Hello,

We sell pet goods and want a palm-sized robotic toy for indoor cats left alone during the day. It drives itself about at random, chirps, and trails tassels at both sides and behind for the cat to catch. Cats bat such toys over, and then they lie there until the owner comes home. Ours must run on, and still steer, after a paw has flipped it.

We expect to sell 50,000 a year. Over everything but the loose cords it should stay within 100 mm long, 85 mm wide and 40 mm high, and weigh no more than 120 g with its cells. It runs on two AAA cells (3 V), each up to 10.5 mm across and 44.5 mm long. On a hard floor it should reach 0.5 m/s, even when the cells are down to 2.2 V. Thin woven rugs mustn't stop it.

It should turn away from walls and furniture, fall asleep when nobody plays, and wake at a touch. The floor mustn't work its power switch when it lies on its back.

Each tassel must bear a straight pull of 30 N. The toy must also survive a hand leaning on it with 100 N while it stands upright, half of that over the nose. Cat hair will be everywhere and mustn't get into the bearings. Opening the battery compartment must need a tool, for the sake of children. Our service desk should be able to replace a chewed tassel with a screwdriver and bare hands.

We're a plastics moulder with a hand-assembly bench. Our moulds take two side slides at most, and nothing should need adjusting at the bench.

Kind regards,
Product manager, pet toys

**Design reasoning**

**Running either way up**

The flip decides the layout. A round back that rolls the toy upright is one answer, but the tassels at the sides would prop it up halfway. I let it run on its back instead: two wheels taller than the body. The body is 31 mm thick and the wheels are 36 mm, so they stand 2.5 mm proud on both faces. Upright, a small roller carries the nose. Flipped, the toy rests on its tyres and slides on the crown of its back, about 40 mm ahead of the axle and 4.4 degrees nose down.

One motor could drive both wheels while a swinging nose roller steers. That fails here, because on its back the toy has its roller in the air and couldn't steer. So each wheel gets its own motor.

I keep the swing all the same. The roller's pin pivots at one end, 4.1 mm off the centre line, and its other end runs along a track with 25 degrees of travel. Floor drag holds it straight when the toy runs ahead and swings it over when it backs. The toy then backs round a point about 53.8 / tan 25° = 115 mm to the side, with the roller rolling instead of skidding.

**Two motors and two cells between the wheels**

N20 motors are 12 x 10 x 15 mm. End to end across the body, two cans take 30 mm, the gear trains in front of them 10.2 mm each, and lids' clearance and cheeks 2.2 mm a side: 54.8 mm. Wheels and tassel roots add 17.4 mm a side, which makes 89.6 mm against the 85 allowed. I lay the motors one above the other, head to tail, and the body between the wheels is then 41.2 mm wide. The two halves of the gear case are the same piece, so one mould serves both.

The cells lie crosswise in front of the gear case, in a bay of 48 x 21.6 mm. Lengthwise, one each side of the roller, they would push the sensors at least 5 mm forward and take weight off the driven wheels.

**Torque, speed and a pulling cat**

At 100 g the toy weighs 0.98 N. I estimate 58% of it on the drive wheels. With a friction of 0.8 a tyre slips at 0.57 x 0.8 x 18 / 2 = 4.1 mN m. The motor stalls at 0.8 mN m, so 30:1 with 70% efficiency gives 16 to 17 mN m at the wheel. The tyre slips at a quarter of that, and a blocked toy spins its wheels instead of cooking its motors. At 10:1 the slip would come at well over half of stall.

Three spur stages make the 30:1: 9:27 and 9:30 at module 0.3, then 8:24 at module 0.4. The motor's 13,500 rpm becomes 450 rpm, or 0.85 m/s without load. At 2.2 V that falls to 330 rpm; if rolling takes 0.9 mN m a wheel, about 0.57 m/s is left.

There is no clutch. A paw that turns a wheel drives the gears backward, and the motor has to follow. I estimate 60 MPa in the teeth for a jerk of 0.09 N m, and moist nylon yields at about 45. A full 30 N across the tassel's 10.6 mm arm would be 0.32 N m if the rotor were jammed, and the teeth wouldn't take that.

A straight pull on a wheel's tassel bends the half-axle with 30 x 10.6 = 318 N mm. In the 3.4 mm hexagon round the M2 thread, with about 3.7 mm³, that makes 86 MPa. Where the 2.5 mm inner journal ends, 45% of the moment is left on 1.53 mm³: 94 MPa. Both are easy for bolt steel, which yields at some 300 MPa even unhardened. The axle is one headed piece. The pull goes through the wheel screw and the axle's collar into the gear lid, and from there to the shell's cheek, so no press fit carries it. The hexagon carries the torque, so the screw doesn't have to.

Upright, a hand puts 50 N on the nose. The 1.5 mm roller pin passes this to an acetal keeper, held by two screws at 25 N each. With the support 5.1 mm from the middle, the pin sees 25 x 2.2 / 0.33 = 167 MPa at the end of the roller's hub if the hub shares the bending, and 385 MPa in the middle if it doesn't. A soft pin might take a set. The pin is therefore a hardened one, ISO 8734 1.5 x 12, which costs a little more.

**Tassels**

All three use the same plug: a hexagon with four cords glued 10.2 mm deep, and two legs with undercut hooks, so a pull draws them further in. Shared by four cords, 30 N loads the glue with 30 / (π x 3.8 x 10.2) = 0.25 MPa. A wheel's plug lets go when its legs are pinched from behind with the wheel off. The tail's plug needs the shells open.

**Shells and moulds**

At 50,000 a year every plastic piece earns its own mould. Shells, door and wheels are ABS, the shells with 1.7 mm skins and 2 mm flanks. The axle, tail and windows' openings lie across the seam, so the belly shell needs no slide and the back shell one, for the windows' seats. The wheel needs two for its tyre groove. The tyres are TPE, stretched on. Gear case, lids, roller and output gear are acetal, and the faster gears nylon. The contacts are stamped brass.

The door hooks in at the front and snaps at the rear, and an M2 screw in a brass insert locks it. The power switch's knob sits in a sunk panel, about 0.4 mm below the back's surface, so a flat floor can't reach it.

**Electronics and leads**

One 38 x 33 mm board lies between the cells and the back, with a step-up converter that keeps the controller alive when the motors pull the cells down. Two stalled motors draw 1 A; a resettable 1.1 A fuse stands behind that. A vibration switch wakes the toy. Behind each nose window sit a 940 nm emitter in a black tunnel and a receiver for 38 kHz bursts only, so that room light doesn't trip it. All leads meet this board in keyed plugs, and none crosses a moving joint.

**Assembly and service**

The gearbox is built first: motors and pins into the case halves, halves together, gears and axles in, grease, lids on. Contacts, roller and keeper go into the belly shell. Windows, sounder, switch cap, boards and gearbox go into the back shell, and the leads are plugged in. Four screws close the shells. Then come wheels, tassels, cells and door. Nothing is meant to need adjusting.

**Check against the brief**

- Size: met, 90.2 x 76 x 36 mm over the tassel plugs, against 100 x 85 x 40.
- Mass: met, 100 g of 120 with cells by estimate.
- Cells: met, the largest leave 0.2 mm under the door.
- 0.5 m/s at 2.2 V: to be tested. The sum above gives 0.57 m/s upright, but its drag is assumed, and sliding on the back costs more.
- Runs and steers when flipped: to be tested. The wheels then carry about 0.42 N and grip with 0.34 N, against 0.56 x 0.3 = 0.17 N of drag at the crown, so it should run on a clean hard floor. Dusty floors, tight turns on its back, and whether it can come to rest on one wheel are open; if it can, the wheels need rounder outer faces.
- Rugs: to be tested. The door's thumb tab clears the floor by only 2 mm; if it catches, it must be flatter.
- Turning away from obstacles: to be tested upright, missed on its back. There the same motor direction drives it tail first, and nothing tells the controller. The main board needs a sensor for that; then it's to be tested too, as the beams meet the floor some 190 mm ahead.
- Random driving, chirps, sleep and wake: to be tested with the controller's program.
- Switch safe from the floor: met on hard floors, about 0.4 mm below the surface. A soft rug could bulge into the panel; to be tested.
- 30 N on a tassel: axle met at 94 MPa of some 300; glue and hooks to be tested.
- 100 N from a hand: to be tested with the hardened roller pin, which mustn't bend under 50 N on the nose.
- Hair: missed at the roller, the rest to be tested. A stepped gap between wheel hub and shell guards each axle's bearing, but the roller's pin has no such guard. Before release it needs one at both ends that still covers the pin's slots when the roller swings, and then a run through cat hair. At the free end the slot is about 5.3 mm long and the hub's tip only 3.4 mm wide; at the pivot the hub stands 1.2 mm off the wall, to have room to swing. Hub ends and pocket walls have to be worked out together, and the guard may cost a wider pocket.
- Tool to open the door: met, one screw.
- Tassel replacement: to be tested. The legs' tips stand only 1.2 mm out of the wheel's socket, which is little for bare fingers. If they can't grip, the socket must be cut back beside the legs. The tail's plug lifts out once four shell screws are undone.
- Slides: met, two at most.
- No adjusting at the bench: not shown until the gear lid's fit on its pins is worked out.

Two more weak spots are my own choices, and both stay open. Without a clutch, the gears rely on the motor turning freely, and a hard jerk overloads them even so. The output gear needs one that slips between 17 and 65 mN m. And the gear lid fits both pins with 0.02 mm of room, so with some lids the pins must give a little; a slot would ease that but loosen the mesh. The tolerances of case, pins and lid must decide.

The model doesn't yet have three changes due before release: the hair guards at the roller pin's ends, the clutch, and the sensor for which way up it lies.

design.py (build123d, millimetres) builds the pieces and their assembly, and ends with product, the parts list, where each made piece names the folder of its shop programs. Its other words: bodies: what moves as one, the first standing still; joins: how the copies of a body hold; joints: a tree, each at 0 in the pose drawn; holds_by: the pair that keeps a setting, or hand, or load; stops: copies that meet at the end of a range; couples: gears, screws, belts and cables; rolls: how it runs on the floor; cables: drawn only; order: each copy with the way it comes from, and how far; show: about six seconds of the product at work; along: threaded on before the wire is fixed; limbs: a latch, tab or flap that bends as part of its piece; yearly: how many are made in a year; spec: the ratings, loads, sizes and flows of such a product; turn: leaves its place by turning; drives: what moves each axis. Part 1 of 2:

FILE: design.py
"""The body's frame has its origin in the middle of the axle: x along the axle, the nose at -y, the belly at +z.
The drive's frame looks along the right half-axle: its x and y are the body's y and z."""
import math
from functools import cache

from build123d import *


DRAFT, FINE_DRAFT, LEAD_IN = 1, 0.6, 0.3
FAR = 80

# Body
HALF, NOSE, HIGH = 30, 64, 15.5
NOSE_R, WIDEST = 28, 17
CROWN_R, CROWN_FROM = 190, 26
RUMP_R, RUMP_FROM, TAIL_R = 50, 14, 11
CHEEK = 20.6
BEVEL_W, BEVEL_H, BACK_BEVEL_W = 1.5, 2.1, 2.4
ARCH_R, VISOR, BULKHEAD = 19.8, 13.4, 20.1
SKIN, FLANK, RIB = 1.7, 2, 1
LIP, LIP_H, PLAY = 1, 1.5, 0.1
SEAM = 0.25
NOSE_Y = NOSE_R - NOSE
FLANK_R = ((NOSE_Y + WIDEST) ** 2 + HALF**2 - NOSE_R**2) / (2 * (HALF - NOSE_R))
TAIL_Y = math.sqrt((RUMP_R - TAIL_R) ** 2 - (RUMP_R - HIGH) ** 2) - RUMP_FROM
FRONT_WELLS = [(side * 15.1, -53) for side in (-1, 1)]
REAR_WELLS = [(side * 13.5, 7.8) for side in (-1, 1)]
WELL_D, RIM_BLEND = 4.1, 0.2
WELL_BOSS_D, WELL_FLOOR, REAR_WELL_Z = 6.3, 1.2, 4.4
COLLAR_D, COLLAR_BORE, COLLAR_END = 9.1, 6.9, 21.4

# U-shaped recess in belly and door
RECESS_DEPTH, RECESS_HALF, RECESS_LONG = 1.3, 15.7, 24.4
BANK, BANK_FRONT = 2, 8
RECESS_Z = HIGH - RECESS_DEPTH

# Door, its catch and its screw
DOOR_T, DOOR_GAP = 1.5, 0.2
DOOR_SIDE = [(27, -19.5), (26.4, -32), (23.6, -44.1)]
DOOR_REAR, DOOR_FRONT = DOOR_SIDE[0][1], DOOR_SIDE[2][1]
EAR_AT, EAR_D, EAR_BORE = (11.8, -18), 6.5, 4.2
EAR_Z, INSERT_D, INSERT_L = 10.3, 3, 4
TAB_X, TAB_W, TAB_REACH, TAB_Z, TAB_T = 13, 5, 1.6, 11.5, 1.1
CATCH_HALF, CATCH_REAR = 5.35, -14.1
THUMB_HALF, THUMB_FRONT, THUMB_REAR, THUMB_TOP = 3.7, -16, -10.3, 15.8
SPRING_HALF, SPRING_T, SPRING_Z, CATCH_FLOOR = 3.9, 1.5, 7.2, 3.6
BARB_HALF, BARB, BARB_Z, CATCH_TRAVEL = 4.9, 0.8, 12.7, 1.1
SPRING_FOOT = SPRING_Z - (THUMB_FRONT - DOOR_REAR + SPRING_T) / 2
TRAY_Z = 11.1

# Bay for two AAA cells (IEC LR03, 10.5 x 44.5 at most)
CELL_D, CELL_L = 10.3, 44.3
CELL_YS = (-26.6, -37.3)
BAY_HALF, BAY_W, BAY_FLOOR, BAY_WALL = 24, 21.6, 2, 1.2
BAY_Y, CELL_PITCH = sum(CELL_YS) / 2, CELL_YS[0] - CELL_YS[1]
CONTACT_T, CONTACT_W, CONTACT_H, CONTACT_GRIP = 0.3, 6.6, 8.2, 3
GUIDE_X, GUIDE_Z, GUIDE_RAMP = 22.25, 10.4, 30
DIMPLE_D, DIMPLE_H, LUG_W, LUG_L, LUG_HOLE, LUG_HOLE_D = 3, 0.7, 2.4, 4, -2.9, 1
LUG_ROOT, LUG_R, LUG_FOLD = 1, 0.3, 60
LUG_KNEE = math.radians(LUG_FOLD) * (LUG_R + CONTACT_T / 2)
LUG_AXIS = Axis((0, -LUG_ROOT, CONTACT_T + LUG_R), (-1, 0, 0))
COIL_D, COIL_WIRE, COIL_TURNS, COIL_FREE = 4, 0.35, 2.5, 5.3
COIL_FITTED = 2 * (BAY_HALF - CONTACT_T) - DIMPLE_H - CELL_L

# Windows
WINDOW_R = NOSE_R + 0.1
WINDOW_IN, WINDOW_FLANGE = NOSE_R - FLANK - 0.2, 0.9
GATE_RELIEF_W, GATE_RELIEF_H = 2.8, 0.7
WINDOW_X, HEAD_HALF, WAIST = 10.5, 5.65, 0.25
CHIN_Z, JAW_R, BROW_Z = 7.2, 5, -3
CAT_EAR_OUT, CAT_EAR_Z, CAT_EAR_R, NOTCH_OUT = 5, -5.4, 1, 2
PEG_D, PEG_OUT, PEG_Z, PEG_END_R, PEG_FLOAT, TIGHT = 1.4, 4.3, -3.7, 25.4, 0.2, 0.04

# Wheels
WHEEL_R, RIM_R, RIM_IN_R = 18, 16.7, 13.9
WHEEL_IN, RIM_OUT, WHEEL_OUT = 24, 28, HALF
WHEEL_WELL_D, RING_R, WEB = 5.2, 9.6, 2
GROOVE_R, FLANGE_T, TYRE_GRIP = 15.2, 1, 0.4
HUB_D, HUB_FROM, BOSS_D, BOSS_FROM, WHEEL_SEAT = 6.4, 20.1, 8.4, 21.9, 26.4
GUSSETS, GUSSET_R = 5, 12
SOCKET_R = 10.6
PLUG_ANGLES = {"left": 90, "right": 40}

# Tassels
PLUG_AF, PLUG_L, PLUG_BORE = 6.3, 11.6, 3.8
PLUG_SEAT, PLUG_DEPTH, TAIL_SEAT, TAIL_MOUTH = 26.4, 10.2, 14.6, 17.5
LEG_OUT, LEG_T, LEG_W, LEG_L, LEG_BARB, HOOK_ANGLE = 2.2, 1.1, 4.4, 4, 0.45, 15
CORD_D, CORD_SEAT, KNOT = 1.5, 1.05, 0.4
STRANDS, STRAND_D, LAY = 3, 0.85, 9
CORD_COLOURS = {"lime": "#a6f01e fabric", "red": "#d8401a fabric", "blue": "#1e9cc0 fabric", "lilac": "#d9bfe0 fabric"}
# Each cord: the angle of its seat in the plug, the bearing toward which it curls, and its line as (out of the plug, aside) up to knot and tip
CORDS = {
    "left": {"lime": (180, 205, [(7, -0.5), (14, 1.5), (20.5, 6.5), (24, 15), (23, 22), (19, 26.5), (17.5, 27.5)]),
             "red": (90, 230, [(10, -2), (20, -3), (29.5, -1.5), (37, 2), (39.5, 2.5)]),
             "blue": (270, 86, [(8.5, 1.5), (17.5, 5), (25, 11), (31.5, 20), (35.5, 29), (37.5, 31.5)]),
             "lilac": (0, 89, [(8.5, 0), (16, 5), (22.5, 13.5), (27, 24.5), (29, 34.5), (29.5, 37.5)])},
    "right": {"lime": (180, 170, [(9.5, -2), (17, -1.5), (22.5, 2.5), (24, 9), (21.5, 14), (18, 17.5), (16, 18.5)]),
              "red": (90, 10, [(10, 3.5), (20, 6), (30, 7), (38.5, 6), (42, 5.5)]),
              "blue": (0, 5, [(11, 1.5), (18, 4.5), (23, 9.5), (26, 15.5), (27, 21.5), (27.5, 23.5)]),
              "lilac": (270, 350, [(11.5, 2.5), (18.5, 7.5), (22.5, 14.5), (23, 21), (21.5, 26), (20.5, 28)])},
    "tail": {"lime": (270, 305, [(10.5, -1), (20.5, 0.5), (29.5, 5.5), (31.5, 12.5), (27.5, 19), (20, 22.5), (17, 24)]),
             "red": (180, 300, [(14.5, -2.5), (29.5, -3.5), (44.5, -2.5), (56.5, 1), (60.5, 1.5)]),
             "blue": (0, 165, [(14.5, 2.5), (25.5, 5), (31, 10), (32, 16), (31, 21), (31.5, 23)]),
             "lilac": (90, 150, [(15, 1), (23.5, 3.5), (28, 8.5), (27, 15), (23.5, 20.5), (22, 22.5)])},
}

# Nose roller and its pocket
ROLLER_D, ROLLER_W, ROLLER_EDGE_R, ROLLER_Y, ROLLER_Z = 13, 3.4, 0.8, -53.8, 10.7
ROLLER_HUB_D, ROLLER_TIP_D, NEAR_HUB_L = 4.4, 3.4, 3.6
FAR_HUB_L = 2.9
POCKET_HALF, POCKET_REAR, POCKET_NOSE_R = 4.1, -46.9, 25.95
POCKET_WIDE, POCKET_KINK, SLIT_X, SLIT_Z = 6.7, -55.3, 5.9, 11.5
PIVOT, SWING = (POCKET_HALF, ROLLER_Y), 25
ROLLER_PIN_D, ROLLER_PIN_L, PIN_PLAY, PIN_LIFT = 1.5, 12, 0.15, 0.35
KEEPER_Z, KEEPER_T, BAR_W, BAR_T = 5.1, 1.2, 4.8, 2.2
TROUGH = (-1.9, 2.9, -59.2, -49.9)
KEEPER_SCREWS = [(side * 8.2, -53.4) for side in (-1, 1)]

# Motor: N20 frame, 12 x 10 x 15, with a 1 mm shaft
MOTOR_D, MOTOR_FLATS, MOTOR_L = 12, 10, 15
MOTOR_BOSS_D, MOTOR_BOSS_L, SHAFT_D, SHAFT_FLAT, SHAFT_L = 4, 0.7, 1, 0.85, 3.6
TERMINAL_OUT, TERMINAL_L, ARMATURE_D = 4.3, 1.6, 7

# Gear train, 30:1. It has no clutch, as a paw turns it backward; its teeth see 10 MPa at stall, and 60 when a tassel is jerked with 0.09 N m
STAGES, MODULES, CENTRES = [(9, 27), (9, 30), (8, 24)], (0.3, 0.3, 0.4), (5.5, 5.95, 6.6)
PRESSURE_ANGLE, BACKLASH, TIP_CLEARANCE = 20, 0.03, 0.1
# In modules: the pinions' shift, the addenda of pinion and wheel, and the height of the round root
SHIFT, ADDENDA, ROOT_ROUND = 0.5, (0.85, 1.15), 0.3
FACES = [(10, 11.1), (11.45, 13.35), (13.7, 17.2)]
MOTOR_AT, MOTOR_FACE, FIRST_AHEAD = (-6.5, 5.2), 8.2, 1.3
FIRST_AT = (MOTOR_AT[0] - FIRST_AHEAD, MOTOR_AT[1] - math.sqrt(CENTRES[0] ** 2 - FIRST_AHEAD**2))
_span = math.hypot(*FIRST_AT)
_turn = math.atan2(FIRST_AT[1], FIRST_AT[0]) + math.acos((_span**2 + CENTRES[2] ** 2 - CENTRES[1] ** 2) / (2 * _span * CENTRES[2]))
SECOND_AT = (CENTRES[2] * math.cos(_turn), CENTRES[2] * math.sin(_turn))
# The pins of the first and the second gear: place, diameter, length and inner end
GEAR_PINS = [(FIRST_AT, 1, 8, MOTOR_FACE), (SECOND_AT, 1.2, 10, 8.6)]
END_FLOAT, SNUG = 0.15, 0.02
# The wells for the pin gates of the first, the second and the output gear: distance from the axis, and depth
GATE_WELLS, GATE_WELL_D = [(2.3, 0.4), (2.3, 0.5), (2.9, 0.5)], 1.8

# Half axle: inner journal, knurled seat of the output gear, collar, outer journal, and a hexagon with an M2 thread for the wheel
JOURNAL_D, KNURL_D, KNURL_BORE, AXLE_COLLAR_D, AXLE_COLLAR_T, AXLE_D, AXLE_AF = 2.5, 3, 2.9, 5.6, 0.8, 4, 3.4
AXLE_FROM, AXLE_TO, AXLE_CHAMFER = 7.7, 25.4, 0.2
TAP_D, TAP_DRILL, TAP_DEPTH, DRILL_DEPTH = 2, 1.6, 4.7, 5.6

# Gear case
CASE_FRONT, CASE_REAR, CASE_HIGH, CASE_WALL = -13.6, 6, 11.3, 1
FLOOR_IN, FLOOR_OUT, LID_IN, LID_OUT = 8.7, 9.7, 17.35, 18.4
CASE_OPEN, THRUST_D, MOTOR_GRIP, LEAD_SLOT = 4, 2.8, 3, 4
CASE_SCREW, CASE_PILOT, COLUMN_D, PILOT_L = (2.2, 3), (2.2, -3), 4.9, 6.8
SPIGOT_D, SPIGOT_L = 2.9, 1.2
LID_SCREWS, LID_SEAT, LID_FOOT, HEAD_ROOM = [(-2.6, 8.5), (-11, -8.2)], 16.3, 14.4, 1.8
PAD_D, PAD_OUT, SLEEVE_TO = 9.4, 18.65, 19.8
CRADLE_X = 4.5

# Boards, switch and sounder
BOARD_L, BOARD_W, BOARD_T, BOARD_R, BOARD_Y, BOARD_Z = 38, 24, 1, 1, -36, -7.5
APRON_HALF, APRON_REAR, SOCKET_ROW, PROP_X = 18.3, 21, 18.65, 11.3
BOARD_HOLES = [(side * 15.5, -8.5) for side in (-1, 1)]
SENSOR_L, SENSOR_H, SENSOR_Y, SENSOR_Z, SENSOR_RIB_X = 25.6, 10.8, -56.5, -1.7, 4.6
EYE_Z, EMITTER_X, RECEIVER_X = 1.2, 6, 10.2
SENSOR_NOTCH, SENSOR_PITCH, SENSOR_WIRE_Z = 1.5, 1.7, -1.5
TUNNEL, BAFFLE_WALL, BAFFLE_PEG_X = (1.5, 2.6), 1.1, 2.4
SWITCH_Y, SWITCH_TRAVEL, SWITCH_BODY, SLIDER = -29, 2, (8.6, 4.3, 4), (2, 1.6, 2)
PANEL_HALF, PANEL_FRONT, PANEL_Z, PANEL_T = 9, -50, 14.2, 1.3
KNOB_L, KNOB_W, KNOB_H, KNOB_PLAY, CAP_T = 4.2, 3.8, 2.2, 0.4, 1.1
SOUNDER_D, SOUNDER_T, SOUNDER_Y, SOUNDER_Z = 15, 3, -42, -12
GRILLE_D, GRILLE_R = 2, 3.6
SOUNDER_PADS = [(5.4, side * 1.5) for side in (-1, 1)]
WIRE_D, BEND_R, PLUG_OUT = 0.7, 2.2, 2
LOOP_HALF, LOOP_PITCH, LOOP_Z, COMB_X, RISER_X = 9, 5.6, 0.3, -6, -10.9
# JST series: pitch, half width beyond the outer pin, depth and height of the socket
SERIES = {"SH": (1, 1.5, 4.2, 2.9), "PH": (2, 1.95, 6, 4.5)}
# Sockets: series, ways, place, and the way that the mouth faces; None is upward, in the open strip between the bay and the gearbox
SOCKETS = {"battery": ("PH", 2, (-15, SOCKET_ROW), None), "left motor": ("SH", 2, (-8.4, SOCKET_ROW), None), "right motor": ("SH", 2, (8.4, SOCKET_ROW), None),
           "sounder": ("SH", 2, (BOARD_L / 2 - 0.8, -2), 0), "sensors": ("SH", 5, (0, 0.8 - BOARD_W / 2), -90)}

# Screws: diameter, pilot, clearance hole and boss
SMALL_D, SMALL_PILOT, SMALL_CLEAR, SMALL_BOSS = 1.7, 1.3, 1.9, 3.6
SHELL_D, SHELL_PILOT, SHELL_CLEAR, SHELL_BOSS = 2, 1.55, 2.3, 4.2

CENTRE = [(0, 0)]
ON_BASE = (Align.CENTER, Align.CENTER, Align.MIN)
HANGING = (Align.CENTER, Align.CENTER, Align.MAX)


# ---------------------------------------------------------------- shared features

def drafted(sketch, start, end, draft=DRAFT):
    """The sketch drawn from z = start to z = end, narrowing on the way."""
    with BuildPart() as p:
        for face in sketch.faces():
            face = face.moved(Pos(0, 0, start))
            extrude(face if face.normal_at().Z * (end - start) > 0 else -face, amount=abs(end - start), taper=draft)
    return p.part


def slab(sketch, start, end):
    """The sketch drawn straight from z = start to z = end."""
    with BuildPart() as p:
        extrude(sketch.moved(Pos(0, 0, start)), amount=end - start, dir=(0, 0, 1))
    return p.part


def rectangle(x0, x1, y0, y1, radius=0):
    with BuildSketch() as s:
        with Locations(((x0 + x1) / 2, (y0 + y1) / 2)):
            Rectangle(abs(x1 - x0), abs(y1 - y0))
        if radius:
            fillet(s.vertices(), radius)
    return s.sketch


def circles(d, places=CENTRE):
    with BuildSketch() as s:
        with Locations(*places):
            Circle(d / 2)
    return s.sketch


def hexagon(across_flats, corner=0):
    with BuildSketch() as s:
        RegularPolygon(across_flats / 2, 6, major_radius=False)
        if corner:
            fillet(s.vertices(), corner)
    return s.sketch


def across(sketch, x0, x1):
    """A sketch in (y, z), drawn along the axle."""
    return slab(sketch, x0, x1).moved(Plane.YZ.location)


def lengthwise(sketch, y0, y1):
    """A sketch in (x, z), drawn along the body."""
    return slab(sketch, -y1, -y0).moved(Plane.XZ.location)


def both_sides(part):
    return [part, part.mirror(Plane.YZ)]


def turned(*corners):
    """A solid of revolution about z through corners (radius, z)."""
    with BuildPart() as p:
        with BuildSketch(Plane.XZ):
            with BuildLine():
                Polyline(*corners, close=True)
            make_face()
        revolve(axis=Axis.Z)
    return p.part


def bores(d, places, mouth, end, lead=LEAD_IN, draft=0):
    """Round holes from z = mouth to z = end, each with a lead-in; a drafted one has its size halfway."""
    way, lean = math.copysign(1, end - mouth), abs(end - mouth) / 2 * math.tan(math.radians(draft))
    hole = turned((0, mouth), (d / 2 + lean + lead, mouth), (d / 2 + lean, mouth + way * lead), (d / 2 - lean, end), (0, end))
    return [hole.moved(Pos(at)) for at in places]


# ---------------------------------------------------------------- the skin

def plan(inset=0, rear=-VISOR):
    """The body ahead of the wheels, seen from the belly: a nose arc between two flank arcs."""
    meet = Vector(FLANK_R - HALF, NOSE_Y + WIDEST).normalized() * (NOSE_R - inset) + Vector(0, NOSE_Y)
    widest = (HALF - inset, -WIDEST)
    with BuildSketch() as s:
        with BuildLine():
            ThreePointArc((-meet.X, meet.Y), (0, inset - NOSE), meet)
            for side in (-1, 1):
                RadiusArc((side * widest[0], widest[1]), (side * meet.X, meet.Y), side * (FLANK_R - inset))
            Polyline((-widest[0], -WIDEST), (-widest[0], 0), (widest[0], 0), widest)
        make_face()
        add(rectangle(-FAR, FAR, rear, FAR), mode=Mode.SUBTRACT)
    return s.sketch


def contour(inset=0):
    """All that lies under the side view's line: crown, flat, rump and tail."""
    top, reach = HIGH - inset, NOSE + 2
    brow = (-reach, HIGH - CROWN_R + math.sqrt((CROWN_R - inset) ** 2 - (reach - CROWN_FROM) ** 2))
    meet = Vector(TAIL_Y + RUMP_FROM, RUMP_R - HIGH).normalized() * (TAIL_R - inset) + Vector(TAIL_Y, 0)
    with BuildSketch() as s:
        with BuildLine():
            Polyline((TAIL_Y + TAIL_R - inset, 0), (-reach, 0), brow)
            RadiusArc(brow, (-CROWN_FROM, top), CROWN_R - inset)
            Line((-CROWN_FROM, top), (-RUMP_FROM, top))
            RadiusArc((-RUMP_FROM, top), meet, RUMP_R - inset)
            RadiusArc(meet, (TAIL_Y + TAIL_R - inset, 0), TAIL_R - inset)
        make_face()
    return across(s.sketch, -FAR / 2, FAR / 2)


@cache
def forebody(side=0, top=0, bevel_w=BEVEL_W):
    """The bevelled front half of one shell, as a solid; side and top move its faces inward."""
    with BuildPart() as p:
        add(drafted(plan(side), 0, HIGH + 1))
        add(contour(top), mode=Mode.INTERSECT)
        flat = p.faces().filter_by(Plane.XY).sort_by(Axis.Z)[-1]
        rim = next(e for e in flat.edges() if abs(e.start_point().Y - e.end_point().Y) > 1)
        share = 1 - (side + top) / 10
        chamfer(rim, bevel_w * share, BEVEL_H * share, reference=flat)
    return p.part


@cache
def hindbody(inset=0):
    """The narrow part of one shell between the wheels, as a solid."""
    with BuildPart() as p:
        add(drafted(rectangle(inset - CHEEK, CHEEK - inset, -CROWN_FROM + 1, FAR / 4), 0, HIGH + 1))
        add(contour(inset), mode=Mode.INTERSECT)
    return p.part


@cache
def wheel_wells():
    """The room for both wheels, under the visors that the forebody's skin leaves."""
    with BuildPart() as p:
        add(forebody(FLANK, SKIN))
        add(across(circles(2 * ARCH_R), 0, FAR / 2))
        add(slab(rectangle(0, HALF - FLANK - 1, -VISOR - 1, 0), 0, HIGH - SKIN - BEVEL_H))
        add(drafted(rectangle(CHEEK + 0.2, FAR / 2, -BULKHEAD, 0), 0, HIGH + 1), mode=Mode.INTERSECT)
    return both_sides(p.part)


@cache
def room(share=1.0):
    """The hollow of one shell; with share 0.5, it reaches to the middle of the walls."""
    with BuildPart() as p:
        add(forebody(FLANK * share, SKIN * share))
        add(drafted(rectangle(-FAR, FAR, -FAR, -BULKHEAD - BAY_WALL * share), 0, HIGH), mode=Mode.INTERSECT)
        add(hindbody(SKIN * share))
    return p.part


def tail_boss():
    return lengthwise(hexagon(PLUG_AF + 2.2, 2) & rectangle(-FAR, FAR, 0, FAR), TAIL_SEAT - BAY_WALL, TAIL_MOUTH)


def collars():
    return both_sides(across(circles(COLLAR_D) & rectangle(-FAR, FAR, 0, FAR), CHEEK - 1, COLLAR_END))


def leg_slot():
    """The opening that a tassel plug's two legs pass."""
    return rectangle(-LEG_OUT - PLAY / 2, LEG_OUT + PLAY / 2, -LEG_W / 2 - 2 * PLAY, LEG_W / 2 + 2 * PLAY)


def hook_seat(ridge, side):
    """Across the legs: what is cut from the end of a socket, so that it slopes away from the slot as the hook on that side does."""
    edge, wide = LEG_OUT - PLAY, 1.1
    rise = wide * math.tan(math.radians(HOOK_ANGLE))
    with BuildSketch() as s:
        Polygon(*[(side * x, z) for x, z in ((edge, ridge - 1), (edge + wide, ridge - 1), (edge + wide, ridge + rise), (edge, ridge))][::side], align=None)
    return s.sketch


def seam_openings():
    """The bores for the gear lids' sleeves, the wheel hubs and the tail tassel, half in each shell."""
    return [*both_sides(across(circles(COLLAR_BORE), LID_OUT, COLLAR_END + 1)),
            *[slab(hook_seat(TAIL_SEAT - LEG_L + PLAY, side), -LEG_W / 2 - 2 * PLAY, LEG_W / 2 + 2 * PLAY) for side in (-1, 1)],
            lengthwise(leg_slot(), TAIL_SEAT - LEG_L - 1, TAIL_MOUTH),
            lengthwise(hexagon(PLUG_AF + 2 * PLAY, 1.5), TAIL_SEAT, TAIL_MOUTH + 1)]


@cache
def shell_blank(bevel_w):
    """What both shells share, open toward -z: skin, wheel wells, axle collars and tail socket."""
    with BuildPart() as p:
        add([forebody(bevel_w=bevel_w), hindbody(), tail_boss(), *collars()])
        add([room(), *wheel_wells()], mode=Mode.SUBTRACT)
        # Cored block that carries the tail socket
        front, half = TAIL_SEAT - LEG_L - PLAY, PLUG_AF / 2 + 1.5
        add(drafted(rectangle(-half, half, front, FAR / 4), 9, 0) & hindbody(SKIN / 2))
        add(drafted(rectangle(-LEG_OUT + 0.3, LEG_OUT - 0.3, front + 1.4, TAIL_SEAT - BAY_WALL), 0, 9) & hindbody(SKIN), mode=Mode.SUBTRACT)
        add(seam_openings(), mode=Mode.SUBTRACT)
    return p.part


def inside(*features):
    """Bosses and ribs, trimmed where they run into the shell's wall."""
    return [solid for feature in features for solid in (feature & room(0.5)).solids()]


def nose_ties(half, start):
    """Webs that join the front screws' bosses to the nose."""
    x, y = FRONT_WELLS[1]
    tie = rectangle(0, 4.2, -half, half).moved(Location((x, y), math.degrees(math.atan2(y - NOSE_Y, x))))
    return both_sides(drafted(tie, start, HIGH, -FINE_DRAFT))


def rump_sweep(section):
    """A section in (x, z), carried from the start of the rump round its arc."""
    with BuildPart() as p:
        revolve(section.moved(Plane.XZ.offset(RUMP_FROM).location), Axis((0, -RUMP_FROM, HIGH - RUMP_R), (-1, 0, 0)), 45)
    return p.part


@cache
def recess(drop=0):
    """The U-shaped hollow with its sloping banks; drop lowers it to give the inside of the wall."""
    floor, top, rise = RECESS_Z - drop, RECESS_Z - drop + 2 * RECESS_DEPTH, 2
    with BuildSketch() as section:
        Polygon((-RECESS_HALF, floor), (RECESS_HALF, floor), (RECESS_HALF + rise * BANK, top), (-RECESS_HALF - rise * BANK, top), align=None)
    with BuildPart() as p:
        for z, wide, long in ((floor, RECESS_HALF, RECESS_LONG), (top, RECESS_HALF + rise * BANK, RECESS_LONG + rise * BANK_FRONT)):
            with BuildSketch(Plane.XY.offset(z)):
                with BuildLine():
                    arc = EllipticalCenterArc((0, -RUMP_FROM), wide, long, start_angle=180, arc_size=180)
                    Line(arc @ 1, arc @ 0)
                make_face()
        loft(ruled=True)
        add(rump_sweep(section.sketch))
    return p.part


def cat_head(grow=0):
    """One window seen from the front; its ears point to the toy's back."""
    with BuildSketch() as s:
        with BuildLine():
            Line((0, CHIN_Z), (0, BROW_Z - 0.4))
            TangentArc((0, BROW_Z - 0.4), (NOTCH_OUT, BROW_Z), tangent=(1, 0))
            tip = [Vector(CAT_EAR_OUT, CAT_EAR_Z) + Vector(CAT_EAR_R, 0).rotate(Axis.Z, a) for a in (-135, -60, 8)]
            Line((NOTCH_OUT, BROW_Z), tip[0])
            ThreePointArc(*tip)
            # The shell's opening has no waist, so that it leaves its mould and slides over the window
            waist = (HEAD_HALF - (0 if grow else WAIST), 0)
            Polyline(tip[2], waist, (HEAD_HALF, CHIN_Z - JAW_R))
            jaw = CenterArc((HEAD_HALF - JAW_R, CHIN_Z - JAW_R), JAW_R, 0, 90)
            Line(jaw @ 1, (0, CHIN_Z))
        make_face()
        mirror(about=Plane.YZ)
        if grow:
            offset(amount=grow)
    return s.sketch.moved(Pos(WINDOW_X, 0))


def nose_band(inner, outer):
    with BuildPart() as p:
        with Locations((0, NOSE_Y)):
            Cylinder(outer, 2 * HIGH)
            Cylinder(inner, 2 * HIGH, mode=Mode.SUBTRACT)
    return p.part


def window_flange(gap=0, inward=0):
    """The flange behind a window, with a lead-in at its top; with a gap, its drafted pocket."""
    outline = cat_head(WINDOW_FLANGE + gap) & rectangle(0, FAR, -gap, FAR)
    if gap:
        # Relief over the vestige of the window's gate, so that the shells close on their seam
        outline += rectangle(WINDOW_X - GATE_RELIEF_W / 2, WINDOW_X + GATE_RELIEF_W / 2, CHIN_Z, CHIN_Z + WINDOW_FLANGE + GATE_RELIEF_H)
    inner, outer, high = WINDOW_IN - gap - inward, NOSE_R - LIP - PLAY + gap, CHIN_Z + 2 * WINDOW_FLANGE
    lead = [(outer, high)] if gap else [(outer, CHIN_Z + 2 * PLAY), (outer - 2 * LEAD_IN, high)]
    band = turned((inner - gap, -1), (outer + gap, -1), *lead, (inner, high))
    return lengthwise(outline, -FAR, NOSE_Y) & band.moved(Pos(0, NOSE_Y))


def ear_pegs(d):
    """Two pegs behind the right window's ears, which are pressed into the back shell"""
    pegs = []
    for x in (WINDOW_X - PEG_OUT, WINDOW_X + PEG_OUT):
        tip, root = (math.sqrt(r * r - x * x) for r in (PEG_END_R, NOSE_R - LIP / 2))
        peg = turned((0, tip), (d / 2 - 0.2, tip), (d / 2, tip + LEAD_IN), (d / 2, root), (0, root))
        pegs.append(peg.moved(Pos(x, NOSE_Y, PEG_Z) * Rot(90, 0, 0)))
    return pegs


def peg_seats():
    """A round hole locates the right window by its outer peg; a slot along the line of the pegs grips the inner one and keeps it from turning"""
    with BuildSketch() as slot:
        with Locations((WINDOW_X - PEG_OUT, PEG_Z)):
            SlotCenterToCenter(2 * PEG_FLOAT, PEG_D - TIGHT)
    return [lengthwise(slot.sketch, -FAR, NOSE_Y) & nose_band(WINDOW_IN, NOSE_R - LIP / 2), ear_pegs(PEG_D - TIGHT)[1]]


@cache
def window_solid(gap=0):
    """The right window: a cat's head, and behind its upper half a flange that the belly shell traps."""
    with BuildPart() as p:
        add(lengthwise(cat_head(gap), -FAR, NOSE_Y) & nose_band(NOSE_R - LIP, WINDOW_R + 10 * gap))
        add(window_flange(gap))
        add(lengthwise(cat_head(gap) & rectangle(0, FAR, -gap, FAR), -FAR, NOSE_Y) & nose_band(NOSE_R - LIP - 0.5, NOSE_R - 0.5))
    return p.part


def door_outline(grow=0):
    with BuildSketch() as s:
        with BuildLine():
            for side in (-1, 1):
                ThreePointArc(*[(side * x, y) for x, y in DOOR_SIDE])
            for x, y in (DOOR_SIDE[0], DOOR_SIDE[2]):
                Line((-x, y), (x, y))
        make_face()
        fillet(s.vertices(), 0.5)
        add(circles(EAR_D, [EAR_AT]))
        fillet([v for v in s.vertices() if abs(v.Y - DOOR_REAR) < 0.01 and abs(v.X - EAR_AT[0]) < EAR_D], 0.6)
        if grow:
            offset(amount=grow)
    return s.sketch


@cache
def under_door():
    """All that lies below the door's inner face."""
    return contour(DOOR_T) - recess(DOOR_T)


def bay_outline(grow=0):
    rear, front = BAY_Y + BAY_W / 2, BAY_Y - BAY_W / 2
    with BuildSketch() as s:
        add(rectangle(-BAY_HALF, BAY_HALF, front, rear))
        chamfer(s.vertices().group_by(Axis.Y)[0], 1.4)
        if grow:
            offset(amount=grow, kind=Kind.INTERSECTION)
    return s.sketch


def pocket_outline(grow=0):
    """The roller's pocket: a narrow bay at the rear, and toward the nose the fan that the roller sweeps about its pivot."""
    with BuildSketch() as s:
        add([rectangle(-POCKET_HALF, POCKET_HALF, ROLLER_Y, POCKET_REAR), circles(4 * POCKET_HALF, [PIVOT]) & rectangle(-FAR, POCKET_HALF, -FAR, ROLLER_Y)])
        Polygon((POCKET_HALF, POCKET_KINK), (POCKET_HALF, -NOSE), (POCKET_WIDE, -NOSE), (POCKET_WIDE, POCKET_KINK - 1.2), align=None)
        add(circles(2 * POCKET_NOSE_R, [(0, NOSE_Y)]), mode=Mode.INTERSECT)
        corners = [v for v in s.vertices() if abs(v.Y - ROLLER_Y) > 0.1 and abs(v.Y - POCKET_KINK) > 0.1]
        fillet(corners, 1)
        fillet(s.vertices().sort_by_distance((POCKET_HALF, POCKET_KINK))[0], 1.5)
        if grow:
            offset(amount=grow)
    return s.sketch


def swing_slot(grow=0):
    """What the roller's pin sweeps, with its play: narrow at the pivot, and a long slot for the free end"""
    half, play = math.radians(SWING / 2), PIN_PLAY + grow
    waist, free, tail = (ROLLER_PIN_D / 2 + play) / math.cos(half), ROLLER_PIN_L / 2 + POCKET_HALF + play, ROLLER_PIN_L / 2 - POCKET_HALF + PLAY + play
    edge = [(x, waist + abs(x) * math.tan(half)) for x in (tail, 0, -free - 1)]
    with BuildSketch() as s:
        Polygon(*edge, *[(x, -y) for x, y in reversed(edge)], align=None)
        Circle(free, mode=Mode.INTERSECT)
    return s.sketch.moved(Location(PIVOT, SWING / 2))


def case_outline(inset=0):
    """The gear case seen along the axle."""
    with BuildSketch() as s:
        Polygon((CASE_FRONT, -CASE_HIGH), (-0.2, -CASE_HIGH), (CASE_REAR, -3), (CASE_REAR, 3), (-0.2, CASE_HIGH), (CASE_FRONT, CASE_HIGH), align=None)
        front, middle, rear = s.vertices().group_by(Axis.X)
        for corners, radius in ((front, 4), (middle, 6), (rear, 4)):
            fillet([v for v in s.vertices() if abs(v.X - corners[0].X) < 0.001], radius)
        if inset:
            offset(amount=-inset)
    return s.sketch


def cradle(start, end):
    """Two saddle ribs; those of both shells shut the gear case in."""
    seat = case_outline((FLOOR_IN - CRADLE_X - RIB / 2) * math.tan(math.radians(FINE_DRAFT)))
    saddle = drafted(rectangle(CRADLE_X - RIB / 2, CRADLE_X + RIB / 2, start, end), HIGH, CASE_HIGH - 2.5, FINE_DRAFT) - across(seat, 0, HALF)
    return both_sides(saddle)


# ---------------------------------------------------------------- shells, door and windows

def bay_hollow():
    """The cell bay with the catch's pocket behind it, less the ribs that hold the contacts."""
    with BuildPart() as p:
        add(drafted(bay_outline(), BAY_FLOOR, HIGH + 1, -FINE_DRAFT))
        add(drafted(rectangle(-CATCH_HALF + 0.1, CATCH_HALF - 0.1, BAY_Y, CATCH_REAR - 0.1), CATCH_FLOOR, HIGH + 1, -FINE_DRAFT))
        # Rib between the cells
        add(slab(rectangle(-BAY_HALF + 6, BAY_HALF - 6, BAY_Y - RIB / 2, BAY_Y + RIB / 2), 0, BAY_FLOOR + CONTACT_GRIP), mode=Mode.SUBTRACT)
        # Slotted corner blocks for the contacts
        for side in (-1, 1):
            with BuildSketch() as blocks:
                add(rectangle(side * (BAY_HALF - 1.4), side * (BAY_HALF + 1), BAY_Y - BAY_W, BAY_Y + BAY_W))
                for y in CELL_YS:
                    add(rectangle(-HALF, HALF, y - CONTACT_W / 2 + 0.8, y + CONTACT_W / 2 - 0.8), mode=Mode.SUBTRACT)
                slots = [(y, y) for y in CELL_YS] if side > 0 else [CELL_YS]
                for rear, front in slots:
                    add(rectangle(side * (BAY_HALF - CONTACT_T - PLAY), side * (BAY_HALF + 2), front - CONTACT_W / 2 - PLAY, rear + CONTACT_W / 2 + PLAY), mode=Mode.SUBTRACT)
                    add(rectangle(-HALF, HALF, front - 1, rear + 1), mode=Mode.SUBTRACT)
            add(slab(blocks.sketch, 0, BAY_FLOOR + CONTACT_GRIP), mode=Mode.SUBTRACT)
        # Ramped ribs beside both plus contacts lead the cell's shoulder, so that its cap clears the plate's edge; a reversed cell stops on them
        rise = (BAY_HALF + 1 - GUIDE_X) / math.tan(math.radians(GUIDE_RAMP))
        with BuildSketch() as ramp:
            Polygon((GUIDE_X, 0), (BAY_HALF + 1, 0), (BAY_HALF + 1, GUIDE_Z + rise), (GUIDE_X + PLAY, GUIDE_Z), align=None)
        for side, y, ways in ((1, CELL_YS[0], (-1, 1)), (-1, CELL_YS[1], (-1,))):
            wedge = both_sides(lengthwise(ramp.sketch, -FAR, 0))[side < 0]
            for way in ways:
                rib = rectangle(0, side * HALF, y + way * (CONTACT_W / 2 + PLAY), y + way * (CELL_PITCH / 2 + 1.5))
                add(drafted(rib, 0, HIGH, FINE_DRAFT) & wedge, mode=Mode.SUBTRACT)
    return p.part


def well_holes():
    return [drafted(circles(WELL_D, wells), z + WELL_FLOOR, HIGH, -FINE_DRAFT) for wells, z in ((FRONT_WELLS, 0), (REAR_WELLS, REAR_WELL_Z))]


def roller_pocket():
    return drafted(pocket_outline(0.13), 0, HIGH, FINE_DRAFT)


def ear_seat():
    x, y = EAR_AT
    return drafted(circles(EAR_D + 2 * DOOR_GAP - 0.08, [EAR_AT]) + rectangle(x - EAR_D / 2 - DOOR_GAP + 0.04, x + EAR_D / 2 + DOOR_GAP - 0.04, y - EAR_D, y), EAR_Z, HIGH, -FINE_DRAFT)


def tab_slots(start, end, low, high):
    return both_sides(slab(rectangle(TAB_X - TAB_W / 2 - DOOR_GAP, TAB_X + TAB_W / 2 + DOOR_GAP, start, end), low, high))


@cache
def make_belly_shell():
    floor, edge = BAY_FLOOR - BAY_WALL, DOOR_FRONT - DOOR_GAP
    with BuildPart() as p:
        add(shell_blank(BEVEL_W))
        add(both_sides(window_flange(PLAY, 1)), mode=Mode.SUBTRACT)
        # The wall follows the recess; ledge for the door
        add(inside(recess(RECESS_DEPTH) & slab(rectangle(-HALF, HALF, DOOR_REAR, FAR), 0, HIGH)))
        add(drafted(door_outline(BAY_WALL + DOOR_GAP), HIGH, TRAY_Z) & forebody(FLANK / 2, SKIN / 2))
        # Bay walls, joined to the flanks at their front corners, and the catch's pocket
        add(inside(drafted(bay_outline(BAY_WALL + 0.1), HIGH, floor, FINE_DRAFT),
                   drafted(rectangle(-HALF, HALF, BAY_Y - BAY_W / 2, CELL_YS[1] - 1.5), HIGH, floor, FINE_DRAFT),
                   drafted(rectangle(-CATCH_HALF - RIB - 0.1, CATCH_HALF + RIB + 0.1, BAY_Y, CATCH_REAR - 0.5), HIGH, CATCH_FLOOR - BAY_WALL, FINE_DRAFT)))
        # Bosses for the door's insert and the four screw wells
        add(inside(drafted(circles(EAR_D + 2.4, [EAR_AT]), HIGH, EAR_Z - BAY_WALL, FINE_DRAFT),
                   drafted(circles(EAR_D + 0.4, [EAR_AT]), EAR_Z, EAR_Z - INSERT_L - 1 - BAY_WALL, FINE_DRAFT),
                   drafted(circles(WELL_BOSS_D, FRONT_WELLS), 0, HIGH, -FINE_DRAFT), *nose_ties(2, 0),
                   drafted(circles(WELL_BOSS_D, REAR_WELLS), REAR_WELL_Z, HIGH, -FINE_DRAFT)))
        # Shroud round the roller and the slots of its pin; bosses for its keeper
        add(inside(drafted(pocket_outline(RIB + 0.1), KEEPER_Z, HIGH, -FINE_DRAFT), drafted(swing_slot(RIB + 0.1), KEEPER_Z, HIGH, -FINE_DRAFT),
                   drafted(rectangle(KEEPER_SCREWS[0][0], KEEPER_SCREWS[1][0], ROLLER_Y - 1.4, ROLLER_Y + 1.9), KEEPER_Z, HIGH, -FINE_DRAFT),
                   drafted(circles(SHELL_BOSS, KEEPER_SCREWS), KEEPER_Z, HIGH, -FINE_DRAFT)))
        add(inside(*cradle(CASE_FRONT + 2, -1)))
        # Fork under the bay, in which the battery leads are glued
        for side in (-1, 1):
            add(slab(rectangle(COMB_X - RIB / 2, COMB_X + RIB / 2, BAY_Y + side * (WIRE_D + PLAY), BAY_Y + side * 2.5), floor - 1.5, floor))
        # Recess, with a fine seam along the foot of each bank
        add(recess(), mode=Mode.SUBTRACT)
        groove = rectangle(RECESS_HALF - 2 * SEAM, RECESS_HALF - SEAM / 2, RECESS_Z - SEAM, HIGH + 1)
        add(both_sides(rump_sweep(groove) + lengthwise(groove, DOOR_REAR, -RUMP_FROM)), mode=Mode.SUBTRACT)
        # Door seat, bay, and the slots under the skin for the door's tabs
        add(slab(door_outline(DOOR_GAP), 0, HIGH + 1) - under_door(), mode=Mode.SUBTRACT)
        add([bay_hollow(), ear_seat(), *tab_slots(edge, BAY_Y, TAB_Z - 0.5, HIGH)], mode=Mode.SUBTRACT)
        add([slot & contour(SKIN) for slot in tab_slots(edge - 3, edge, TRAY_Z - 1, HIGH)], mode=Mode.SUBTRACT)
        add(slab(rectangle(-CATCH_HALF + 0.1, CATCH_HALF - 0.1, CATCH_REAR - 1, CATCH_REAR + 0.3), 0, RECESS_Z - RECESS_DEPTH), mode=Mode.SUBTRACT)
        # Slits for the contacts' lugs, hole for the M2 heat-set insert
        for side, y in ((1, CELL_YS[0]), (1, CELL_YS[1]), (-1, BAY_Y)):
            slit = rectangle(side * (BAY_HALF - CONTACT_T - DOOR_GAP), side * (BAY_HALF + 1.5), y - LUG_W / 2 - DOOR_GAP, y + LUG_W / 2 + DOOR_GAP)
            add(slab(slit, 0, BAY_FLOOR), mode=Mode.SUBTRACT)
        add(bores(INSERT_D, [EAR_AT], EAR_Z, EAR_Z - INSERT_L - 1), mode=Mode.SUBTRACT)
        # Screw wells
        add([*well_holes(), slab(circles(SHELL_CLEAR, FRONT_WELLS + REAR_WELLS), -1, HIGH)], mode=Mode.SUBTRACT)
        # Roller pocket; the pin's slots and a groove beside them, open to the inside
        add([roller_pocket(), drafted(swing_slot(), ROLLER_Z + ROLLER_PIN_D / 2 + PIN_LIFT, KEEPER_Z, -FINE_DRAFT)], mode=Mode.SUBTRACT)
        add(drafted(rectangle(SLIT_X - RIB / 2, SLIT_X + RIB / 2, POCKET_KINK - 2, POCKET_KINK - 0.5), SLIT_Z, KEEPER_Z, -FINE_DRAFT), mode=Mode.SUBTRACT)
        add(bores(SHELL_PILOT, KEEPER_SCREWS, KEEPER_Z, KEEPER_Z + 6.6, draft=FINE_DRAFT), mode=Mode.SUBTRACT)
        # Windows, one of which closes a corner of the roller's pocket; rebate for the back shell's lip
        add(slab(lip_outline(LIP, FLANK + PLAY), 0, LIP_H), mode=Mode.SUBTRACT)
        add([*both_sides(window_solid(PLAY)), *both_sides(window_flange(PLAY, 1) & slab(rectangle(0, WINDOW_X, -FAR, 0), 0, HIGH))], mode=Mode.SUBTRACT)
        # Blends round the roller's pocket and the front screw wells
        crown = max(p.faces(), key=lambda face: len(face.inner_wires()) * (face.center().Z > HIGH - 3 and face.center().Y < DOOR_FRONT))
        fillet([edge for rim in crown.inner_wires() for edge in rim.edges()], RIM_BLEND)
    return p.part


def lip_outline(outer, inner):
    """A band along the seam of flanks and nose."""
    return plan(outer, -BULKHEAD - BAY_WALL - 1) - plan(inner)


def panel(grow=0):
    """The sunk strip on the back. When the toy is flipped it keeps the knob off the floor, and leads the sound out at the rump."""
    return rectangle(-PANEL_HALF - grow, PANEL_HALF + grow, PANEL_FRONT, 0)


def board_posts():
    return [(x, y + BOARD_Y) for x, y in BOARD_HOLES]

@cache
def make_back_shell():
    """Drawn with its outside up, like the belly shell, and then mirrored."""
    with BuildPart() as p:
        add(shell_blank(BACK_BEVEL_W))
        # Screw columns, the front ones tied to the nose
        add(inside(drafted(circles(SHELL_BOSS, FRONT_WELLS), 0, HIGH, -FINE_DRAFT),
                   drafted(circles(SHELL_BOSS + 0.1, REAR_WELLS), 0, HIGH, -FINE_DRAFT),
                   drafted(circles(SMALL_BOSS, board_posts()), -BOARD_Z, HIGH, -FINE_DRAFT)))
        add(drafted(circles(SHELL_BOSS + 0.1, REAR_WELLS), 0, -REAR_WELL_Z, FINE_DRAFT))
        add(inside(*nose_ties(1.4, 0.5)))
        # Cradle for the gear case, and props under the main board's upright sockets
        add(inside(*cradle(CASE_FRONT - 1, 2)))
        prop = rectangle(PROP_X - RIB / 2, PROP_X + RIB / 2, BOARD_Y + SOCKET_ROW - 2, BOARD_Y + SOCKET_ROW + 2)
        add(inside(*both_sides(drafted(prop, -BOARD_Z, HIGH, -FINE_DRAFT))))
        # Slotted ribs for the sensor board
        foot = SENSOR_H / 2 - SENSOR_Z - SENSOR_NOTCH
        rib = drafted(rectangle(SENSOR_RIB_X - RIB / 2, SENSOR_RIB_X + RIB / 2, -NOSE, SENSOR_Y + 2), foot - 3, HIGH, -FINE_DRAFT)
        add(inside(*both_sides(rib - slab(rectangle(0, HALF, SENSOR_Y - BOARD_T - PLAY, SENSOR_Y + PLAY), 0, foot))))
        # Sunk panel
        add(inside(slab(panel(PANEL_T), PANEL_Z - PANEL_T, HIGH)))
        # Seat for the sounder, with its grille
        centre = [(0, SOUNDER_Y)]
        add(inside(slab(circles(SOUNDER_D + 2 * (RIB + PLAY), centre) - circles(SOUNDER_D + 2 * PLAY, centre), -SOUNDER_Z - 1.5, -SOUNDER_Z),
                   slab(circles(SOUNDER_D + 2 * (RIB + PLAY), centre) - circles(SOUNDER_D - 1.5, centre), -SOUNDER_Z, HIGH)))
        with BuildSketch() as grille:
            with Locations(*centre):
                Circle(GRILLE_D / 2)
                with PolarLocations(GRILLE_R, 6):
                    Circle(GRILLE_D / 2)
        add(slab(grille.sketch, -SOUNDER_Z, HIGH), mode=Mode.SUBTRACT)
        add(slab(panel(), PANEL_Z, HIGH + 1), mode=Mode.SUBTRACT)
        # Slot for the switch's knob
        reach, wide = (KNOB_L + SWITCH_TRAVEL) / 2 + KNOB_PLAY, KNOB_W / 2 + KNOB_PLAY
        add(slab(rectangle(-reach, reach, SWITCH_Y - wide, SWITCH_Y + wide, 0.5), -BOARD_Z, HIGH), mode=Mode.SUBTRACT)
        # Pilot holes
        for d, places, mouth, end in ((SHELL_PILOT, FRONT_WELLS, 0, 11), (SHELL_PILOT, REAR_WELLS, -REAR_WELL_Z, 8), (SMALL_PILOT, board_posts(), -BOARD_Z, 13.1)):
            add(bores(d, places, mouth, end, draft=FINE_DRAFT), mode=Mode.SUBTRACT)
        # Lip, broken at the windows; shadow gap along the seam
        gaps = [rectangle(side * (WINDOW_X - HEAD_HALF - 1.3), side * (WINDOW_X + HEAD_HALF + 1.3), -FAR, NOSE_Y) for side in (-1, 1)]
        add(slab(lip_outline(LIP + PLAY, FLANK) - gaps - rectangle(-FAR, FAR, -BULKHEAD - BAY_WALL - 1.2, 0), -LIP_H, 0))
        add(slab(plan(-1) - plan(LIP / 2), 0, SEAM), mode=Mode.SUBTRACT)
        mirror(about=Plane.XY, mode=Mode.REPLACE)
        add([half for hollow in (ear_recess(), *peg_seats()) for half in both_sides(hollow)], mode=Mode.SUBTRACT)
    return p.part


def ear_recess():
    return lengthwise(cat_head(PLAY), -FAR, NOSE_Y) & nose_band(NOSE_R - LIP, NOSE_R + 1)


def catch_spring():
    """The U-spring of the door's catch, seen from the side, and the gap between its legs."""
    left, right, lean = DOOR_REAR, THUMB_FRONT, 0.15
    shapes = []
    for t in (SPRING_T, 0):
        with BuildSketch() as s:
            with BuildLine():
                Polyline((left - t + lean, SPRING_Z), (left - t, HIGH + 1), (right + t, HIGH + 1), (right + t - lean, SPRING_Z))
                ThreePointArc((right + t - lean, SPRING_Z), ((left + right) / 2, SPRING_Z - (right - left) / 2 - t + lean), (left - t + lean, SPRING_Z))
            make_face()
        shapes.append(s.sketch)
    return shapes


def catch_width():
    return drafted(rectangle(-SPRING_HALF, SPRING_HALF, -CROWN_FROM, 0), HIGH + 1, 0, FINE_DRAFT)


@cache
def make_door():
    outer, gap = catch_spring()
    with BuildPart() as p:
        add(slab(door_outline(), 0, HIGH + 1))
        add(contour(), mode=Mode.INTERSECT)
        add([under_door(), recess()], mode=Mode.SUBTRACT)
        # Screw ear
        add(drafted(circles(EAR_D - 0.02, [EAR_AT]), RECESS_Z - 1, EAR_Z, FINE_DRAFT))
        add([slab(circles(EAR_BORE, [EAR_AT]), EAR_Z + 1, HIGH), slab(circles(SHELL_CLEAR, [EAR_AT]), 0, HIGH)], mode=Mode.SUBTRACT)
        # Catch: U-spring, a bar with two barbs, and the thumb tab, which frees them with about 6 N
        add(across((outer - gap) & rectangle(-FAR, 0, 0, BARB_Z + PLAY), -HALF, HALF) & catch_width())
        with BuildSketch() as barb:
            root, tip = THUMB_FRONT + SPRING_T / 2, CATCH_REAR + BARB
            Polygon((THUMB_FRONT, BARB_Z), (THUMB_FRONT, BARB_Z - 3), (root, BARB_Z - 3), (tip, BARB_Z - 0.6), (tip, BARB_Z - PLAY), (CATCH_REAR, BARB_Z), align=None)
        add(across(barb.sketch & rectangle(-FAR, CATCH_REAR - DOOR_GAP, 0, HIGH), -THUMB_HALF, THUMB_HALF))
        add(both_sides(across(barb.sketch, THUMB_HALF, BARB_HALF)))
        # Two stops, rooted in the spring's fixed leg, which the bar meets before the spring is overstrained
        with BuildSketch() as stop:
            add([rectangle(DOOR_REAR - SPRING_T - 0.5, DOOR_REAR, BARB_Z - 1.5, BARB_Z + PLAY), rectangle(DOOR_REAR, THUMB_FRONT - CATCH_TRAVEL, BARB_Z - 1.5, BARB_Z - 0.3)])
        add(both_sides(across(stop.sketch, SPRING_HALF, BARB_HALF)))
        add(across(stop.sketch & (outer - gap), -SPRING_HALF, SPRING_HALF))
        with BuildPart() as thumb:
            add(slab(rectangle(-THUMB_HALF, THUMB_HALF, THUMB_FRONT, THUMB_REAR), RECESS_Z + 0.15, THUMB_TOP))
            fillet(thumb.edges().filter_by(Axis.Z).group_by(Axis.Y)[-1], 1.5)
            fillet(thumb.edges().group_by(Axis.Z)[-1], 0.9)
            add(slab(rectangle(-THUMB_HALF, THUMB_HALF, THUMB_FRONT, CATCH_REAR - DOOR_GAP), BARB_Z, RECESS_Z + 0.15))
        # Front tabs
        for side in (-1, 1):
            x0, x1 = side * (TAB_X - TAB_W / 2), side * (TAB_X + TAB_W / 2)
            add(slab(rectangle(x0, x1, DOOR_FRONT, DOOR_FRONT + 1.2), TAB_Z, RECESS_Z - 0.4))
            add(slab(rectangle(x0, x1, DOOR_FRONT - TAB_REACH, DOOR_FRONT), TAB_Z, TAB_Z + TAB_T))
    return p.part


def make_right_window():
    with BuildPart() as p:
        add([window_solid(), *ear_pegs(PEG_D)])
    return p.part


def make_left_window():
    with BuildPart() as p:
        add(make_right_window())
        mirror(about=Plane.YZ, mode=Mode.REPLACE)
    return p.part


def make_keeper():
    """Closes the roller's pocket from inside. A post carries the pin at its pivot, and the free end rolls on a curved track."""
    with BuildPart() as p:
        add(slab(rectangle(-POCKET_WIDE, POCKET_WIDE, -NOSE, POCKET_REAR + RIB, 2) & circles(2 * WINDOW_IN - 0.8, [(0, NOSE_Y)]), -KEEPER_T, 0))
        with BuildSketch():
            with Locations((0, KEEPER_SCREWS[0][1])):
                SlotCenterToCenter(2 * KEEPER_SCREWS[1][0], BAR_W)
            add(rectangle(*(edge + way * RIB for edge, way in zip(TROUGH, (-1, 1, -1, 1))), 1.2 + RIB))
        extrude(amount=-BAR_T)
        add([slab(circles(SHELL_CLEAR, KEEPER_SCREWS), -BAR_T, 0), slab(rectangle(*TROUGH, 1.2), RIB - BAR_T, 0)], mode=Mode.SUBTRACT)
        track = ROLLER_Z - KEEPER_Z - ROLLER_PIN_D / 2
        add(drafted(swing_slot(-PLAY), track, 0, -FINE_DRAFT) - drafted(pocket_outline(PLAY), 0, track, -FINE_DRAFT))
    return p.part


def make_switch_cap():
    """A ridged knob on a plate that slides under the back's skin; z = 0 is the plate's sliding face."""
    with BuildPart() as p:
        long, wide = KNOB_L / 2 + SWITCH_TRAVEL + 3 * KNOB_PLAY, KNOB_W / 2 + 3 * KNOB_PLAY
        add(slab(rectangle(-long, long, -wide, wide, 1), 0, CAP_T))
        add(slab(rectangle(-KNOB_L / 2, KNOB_L / 2, -KNOB_W / 2, KNOB_W / 2, 0.5), -KNOB_H, 0))
        with Locations((0, 0, -KNOB_H)):
            with GridLocations(1.3, 0, 2, 1):
                Cylinder(0.25, KNOB_W + 1, rotation=(90, 0, 0), mode=Mode.SUBTRACT)
        add(slab(rectangle(-SLIDER[0] / 2 - PLAY, SLIDER[0] / 2 + PLAY, -SLIDER[1] / 2 - PLAY, SLIDER[1] / 2 + PLAY), -1, CAP_T), mode=Mode.SUBTRACT)
    return p.part


# ---------------------------------------------------------------- wheels, roller and tassels

def dome(radius):
    """Height of the wheel's domed face at a radius."""
    return WHEEL_OUT - (WHEEL_OUT - RIM_OUT) * (radius**2 - (WHEEL_WELL_D / 2) ** 2) / (RIM_R**2 - (WHEEL_WELL_D / 2) ** 2)


def make_wheel():
    """Its axis is z, measured from the middle of the toy."""
    well, hub, boss, groove_to = WHEEL_WELL_D / 2, HUB_D / 2, BOSS_D / 2, RIM_OUT - FLANGE_T + PLAY
    with BuildPart() as p:
        with BuildSketch(Plane.XZ) as section:
            with BuildLine():
                ThreePointArc((well, WHEEL_OUT), (RING_R, dome(RING_R)), (RIM_R, RIM_OUT))
                Polyline((RIM_R, RIM_OUT), (RIM_R, groove_to), (GROOVE_R, groove_to), (GROOVE_R, WHEEL_IN + FLANGE_T), (RIM_R, WHEEL_IN + FLANGE_T),
                         (RIM_R, WHEEL_IN), (RIM_IN_R, WHEEL_IN), (RIM_IN_R - 0.05, dome(RIM_IN_R) - WEB))
                ThreePointArc((RIM_IN_R - 0.05, dome(RIM_IN_R) - WEB), (RING_R, dome(RING_R) - WEB), (boss + 0.1, dome(boss) - WEB))
                # The hub runs free inside the shells' collar; the stepped gap keeps hair from the bearing
                Polyline((boss + 0.1, dome(boss) - WEB), (boss, BOSS_FROM), (hub, BOSS_FROM), (hub, HUB_FROM + LEAD_IN), (hub - LEAD_IN, HUB_FROM),
                         (SHELL_CLEAR / 2, HUB_FROM), (SHELL_CLEAR / 2, WHEEL_SEAT), (well - 0.05, WHEEL_SEAT), (well, WHEEL_OUT))
            make_face()
            fillet([v for v in section.vertices() if boss < v.X < RIM_IN_R], WEB / 4)
            # Ring on the outer face
            with Locations((RING_R, dome(RING_R) + 0.1)):
                Circle(0.4, mode=Mode.SUBTRACT)
        revolve(axis=Axis.Z)
        # Gussets on the inner face
        cone = turned((0, BOSS_FROM + 1), (boss, BOSS_FROM + 1), (GUSSET_R, dome(GUSSET_R) - WEB), (GUSSET_R, RIM_OUT + 0.3), (0, RIM_OUT + 0.3))
        gusset = drafted(rectangle(boss - 0.5, GUSSET_R + 1, -RIB / 2, RIB / 2), BOSS_FROM, WHEEL_OUT, -FINE_DRAFT) & cone
        with PolarLocations(0, GUSSETS):
            add(gusset)
        # Hexagon socket with a lead-in: it keys the wheel to the axle, so that no torque passes the screw
        add(slab(hexagon(AXLE_AF + PLAY), HUB_FROM, AXLE_TO), mode=Mode.SUBTRACT)
        add(turned((0, HUB_FROM), (AXLE_AF / 2 + 0.4, HUB_FROM), (AXLE_AF / 2 - 0.1, HUB_FROM + 0.5), (0, HUB_FROM + 0.5)), mode=Mode.SUBTRACT)
        # Tassel socket: a hexagon that takes side loads, over a slot for the plug's legs; its boss is joined to the rim
        socket, rim = Pos(SOCKET_R, 0), circles(2 * RIM_IN_R + 0.8)
        cup = hexagon(PLUG_AF + 2.4, 2.6).moved(socket) + rectangle(SOCKET_R, RIM_R, -PLUG_AF / 2 - 0.8, PLUG_AF / 2 + 0.8)
        add(drafted(cup & rim, PLUG_SEAT - BAY_WALL, dome(RIM_IN_R) - 0.6, -FINE_DRAFT))
        sleeve = rectangle(-LEG_OUT - 1.2, RIM_IN_R + 0.3 - SOCKET_R, -LEG_W / 2 - 1.2, LEG_W / 2 + 1.2, 0.5)
        add(drafted(sleeve.moved(socket), PLUG_SEAT - LEG_L + PLAY, PLUG_SEAT - 0.5, -FINE_DRAFT))
        add(drafted(leg_slot().moved(socket), PLUG_SEAT - LEG_L, PLUG_SEAT, -FINE_DRAFT), mode=Mode.SUBTRACT)
        for side in (-1, 1):
            add(lengthwise(hook_seat(PLUG_SEAT - LEG_L + PLAY / 2, side), -LEG_W / 2 - 2 * PLAY, LEG_W / 2 + 2 * PLAY).moved(socket), mode=Mode.SUBTRACT)
        add(drafted(hexagon(PLUG_AF + 2 * PLAY, 1.6).moved(socket), PLUG_SEAT, WHEEL_OUT, -DRAFT), mode=Mode.SUBTRACT)
    return p.part


def make_tyre():
    """Its bead is moulded smaller than the groove, and grips it with about four times the stall torque."""
    middle, edge, groove_to, bead = (WHEEL_IN + RIM_OUT) / 2, RIM_R + 0.3, RIM_OUT - FLANGE_T + PLAY, GROOVE_R - TYRE_GRIP
    with BuildPart() as p:
        with BuildSketch(Plane.XZ):
            with BuildLine():
                ThreePointArc((edge, WHEEL_IN), (WHEEL_R, middle), (edge, RIM_OUT))
                Polyline((edge, RIM_OUT), (RIM_R, RIM_OUT), (RIM_R, groove_to), (bead, groove_to), (bead, WHEEL_IN + FLANGE_T),
                         (RIM_R, WHEEL_IN + FLANGE_T), (RIM_R, WHEEL_IN), (edge, WHEEL_IN))
            make_face()
        revolve(axis=Axis.Z)
    return p.part


def make_roller():
    """A lens with a hub on each side, pressed on its pin; +z is toward the pivot."""
    edge, half, hub, bore = ROLLER_D / 2 - ROLLER_EDGE_R, ROLLER_W / 2, ROLLER_HUB_D / 2, (ROLLER_PIN_D - TIGHT) / 2
    lean = 2 * math.atan2(half - ROLLER_EDGE_R, edge - hub)
    flank = Vector(edge, 0) + Vector(math.sin(lean), math.cos(lean)) * ROLLER_EDGE_R
    with BuildPart() as p:
        with BuildSketch(Plane.XZ):
            with BuildLine():
                ThreePointArc(flank, (ROLLER_D / 2, 0), (flank.X, -flank.Y))
                for side, long in ((-1, NEAR_HUB_L), (1, FAR_HUB_L)):
                    TangentArc((flank.X, side * flank.Y), (hub, side * half), tangent=(-math.cos(lean), side * math.sin(lean)))
                    Polyline((hub, side * half), (ROLLER_TIP_D / 2, side * long), (bore + 0.15, side * long), (bore, side * (long - LEAD_IN)))
                Line((bore, FAR_HUB_L - LEAD_IN), (bore, LEAD_IN - NEAR_HUB_L))
            make_face()
        revolve(axis=Axis.Z)
    return p.part


def make_tassel_plug():
    """A hexagon that holds four cords, on two legs that snap into its socket; z = 0 is the shoulder."""
    with BuildPart() as p:
        add(slab(hexagon(PLUG_AF, 1.5), 0, PLUG_L))
        fillet(p.edges().group_by(Axis.Z)[-1], 0.3)
        add(drafted(circles(PLUG_BORE), PLUG_L, PLUG_L - PLUG_DEPTH, FINE_DRAFT), mode=Mode.SUBTRACT)
        # Legs. Their hooks are undercut, so that a pull draws them further in: they bear 90 N, and let go only when pinched from behind
        inner, barb, tip = LEG_OUT - LEG_T, LEG_OUT + LEG_BARB, -LEG_L - 1.1
        throat = -LEG_L - LEG_BARB * math.tan(math.radians(HOOK_ANGLE))
        with BuildSketch() as leg:
            Polygon((inner, 0), (inner + PLAY, tip), (LEG_OUT - 0.2, tip), (barb, -LEG_L - 0.3), (barb, -LEG_L), (LEG_OUT, throat), (LEG_OUT, 0), align=None)
        add(both_sides(lengthwise(leg.sketch, -LEG_W / 2, LEG_W / 2)))
    return p.part


# ---------------------------------------------------------------- drive

def involute(angle):
    return math.tan(angle) - angle
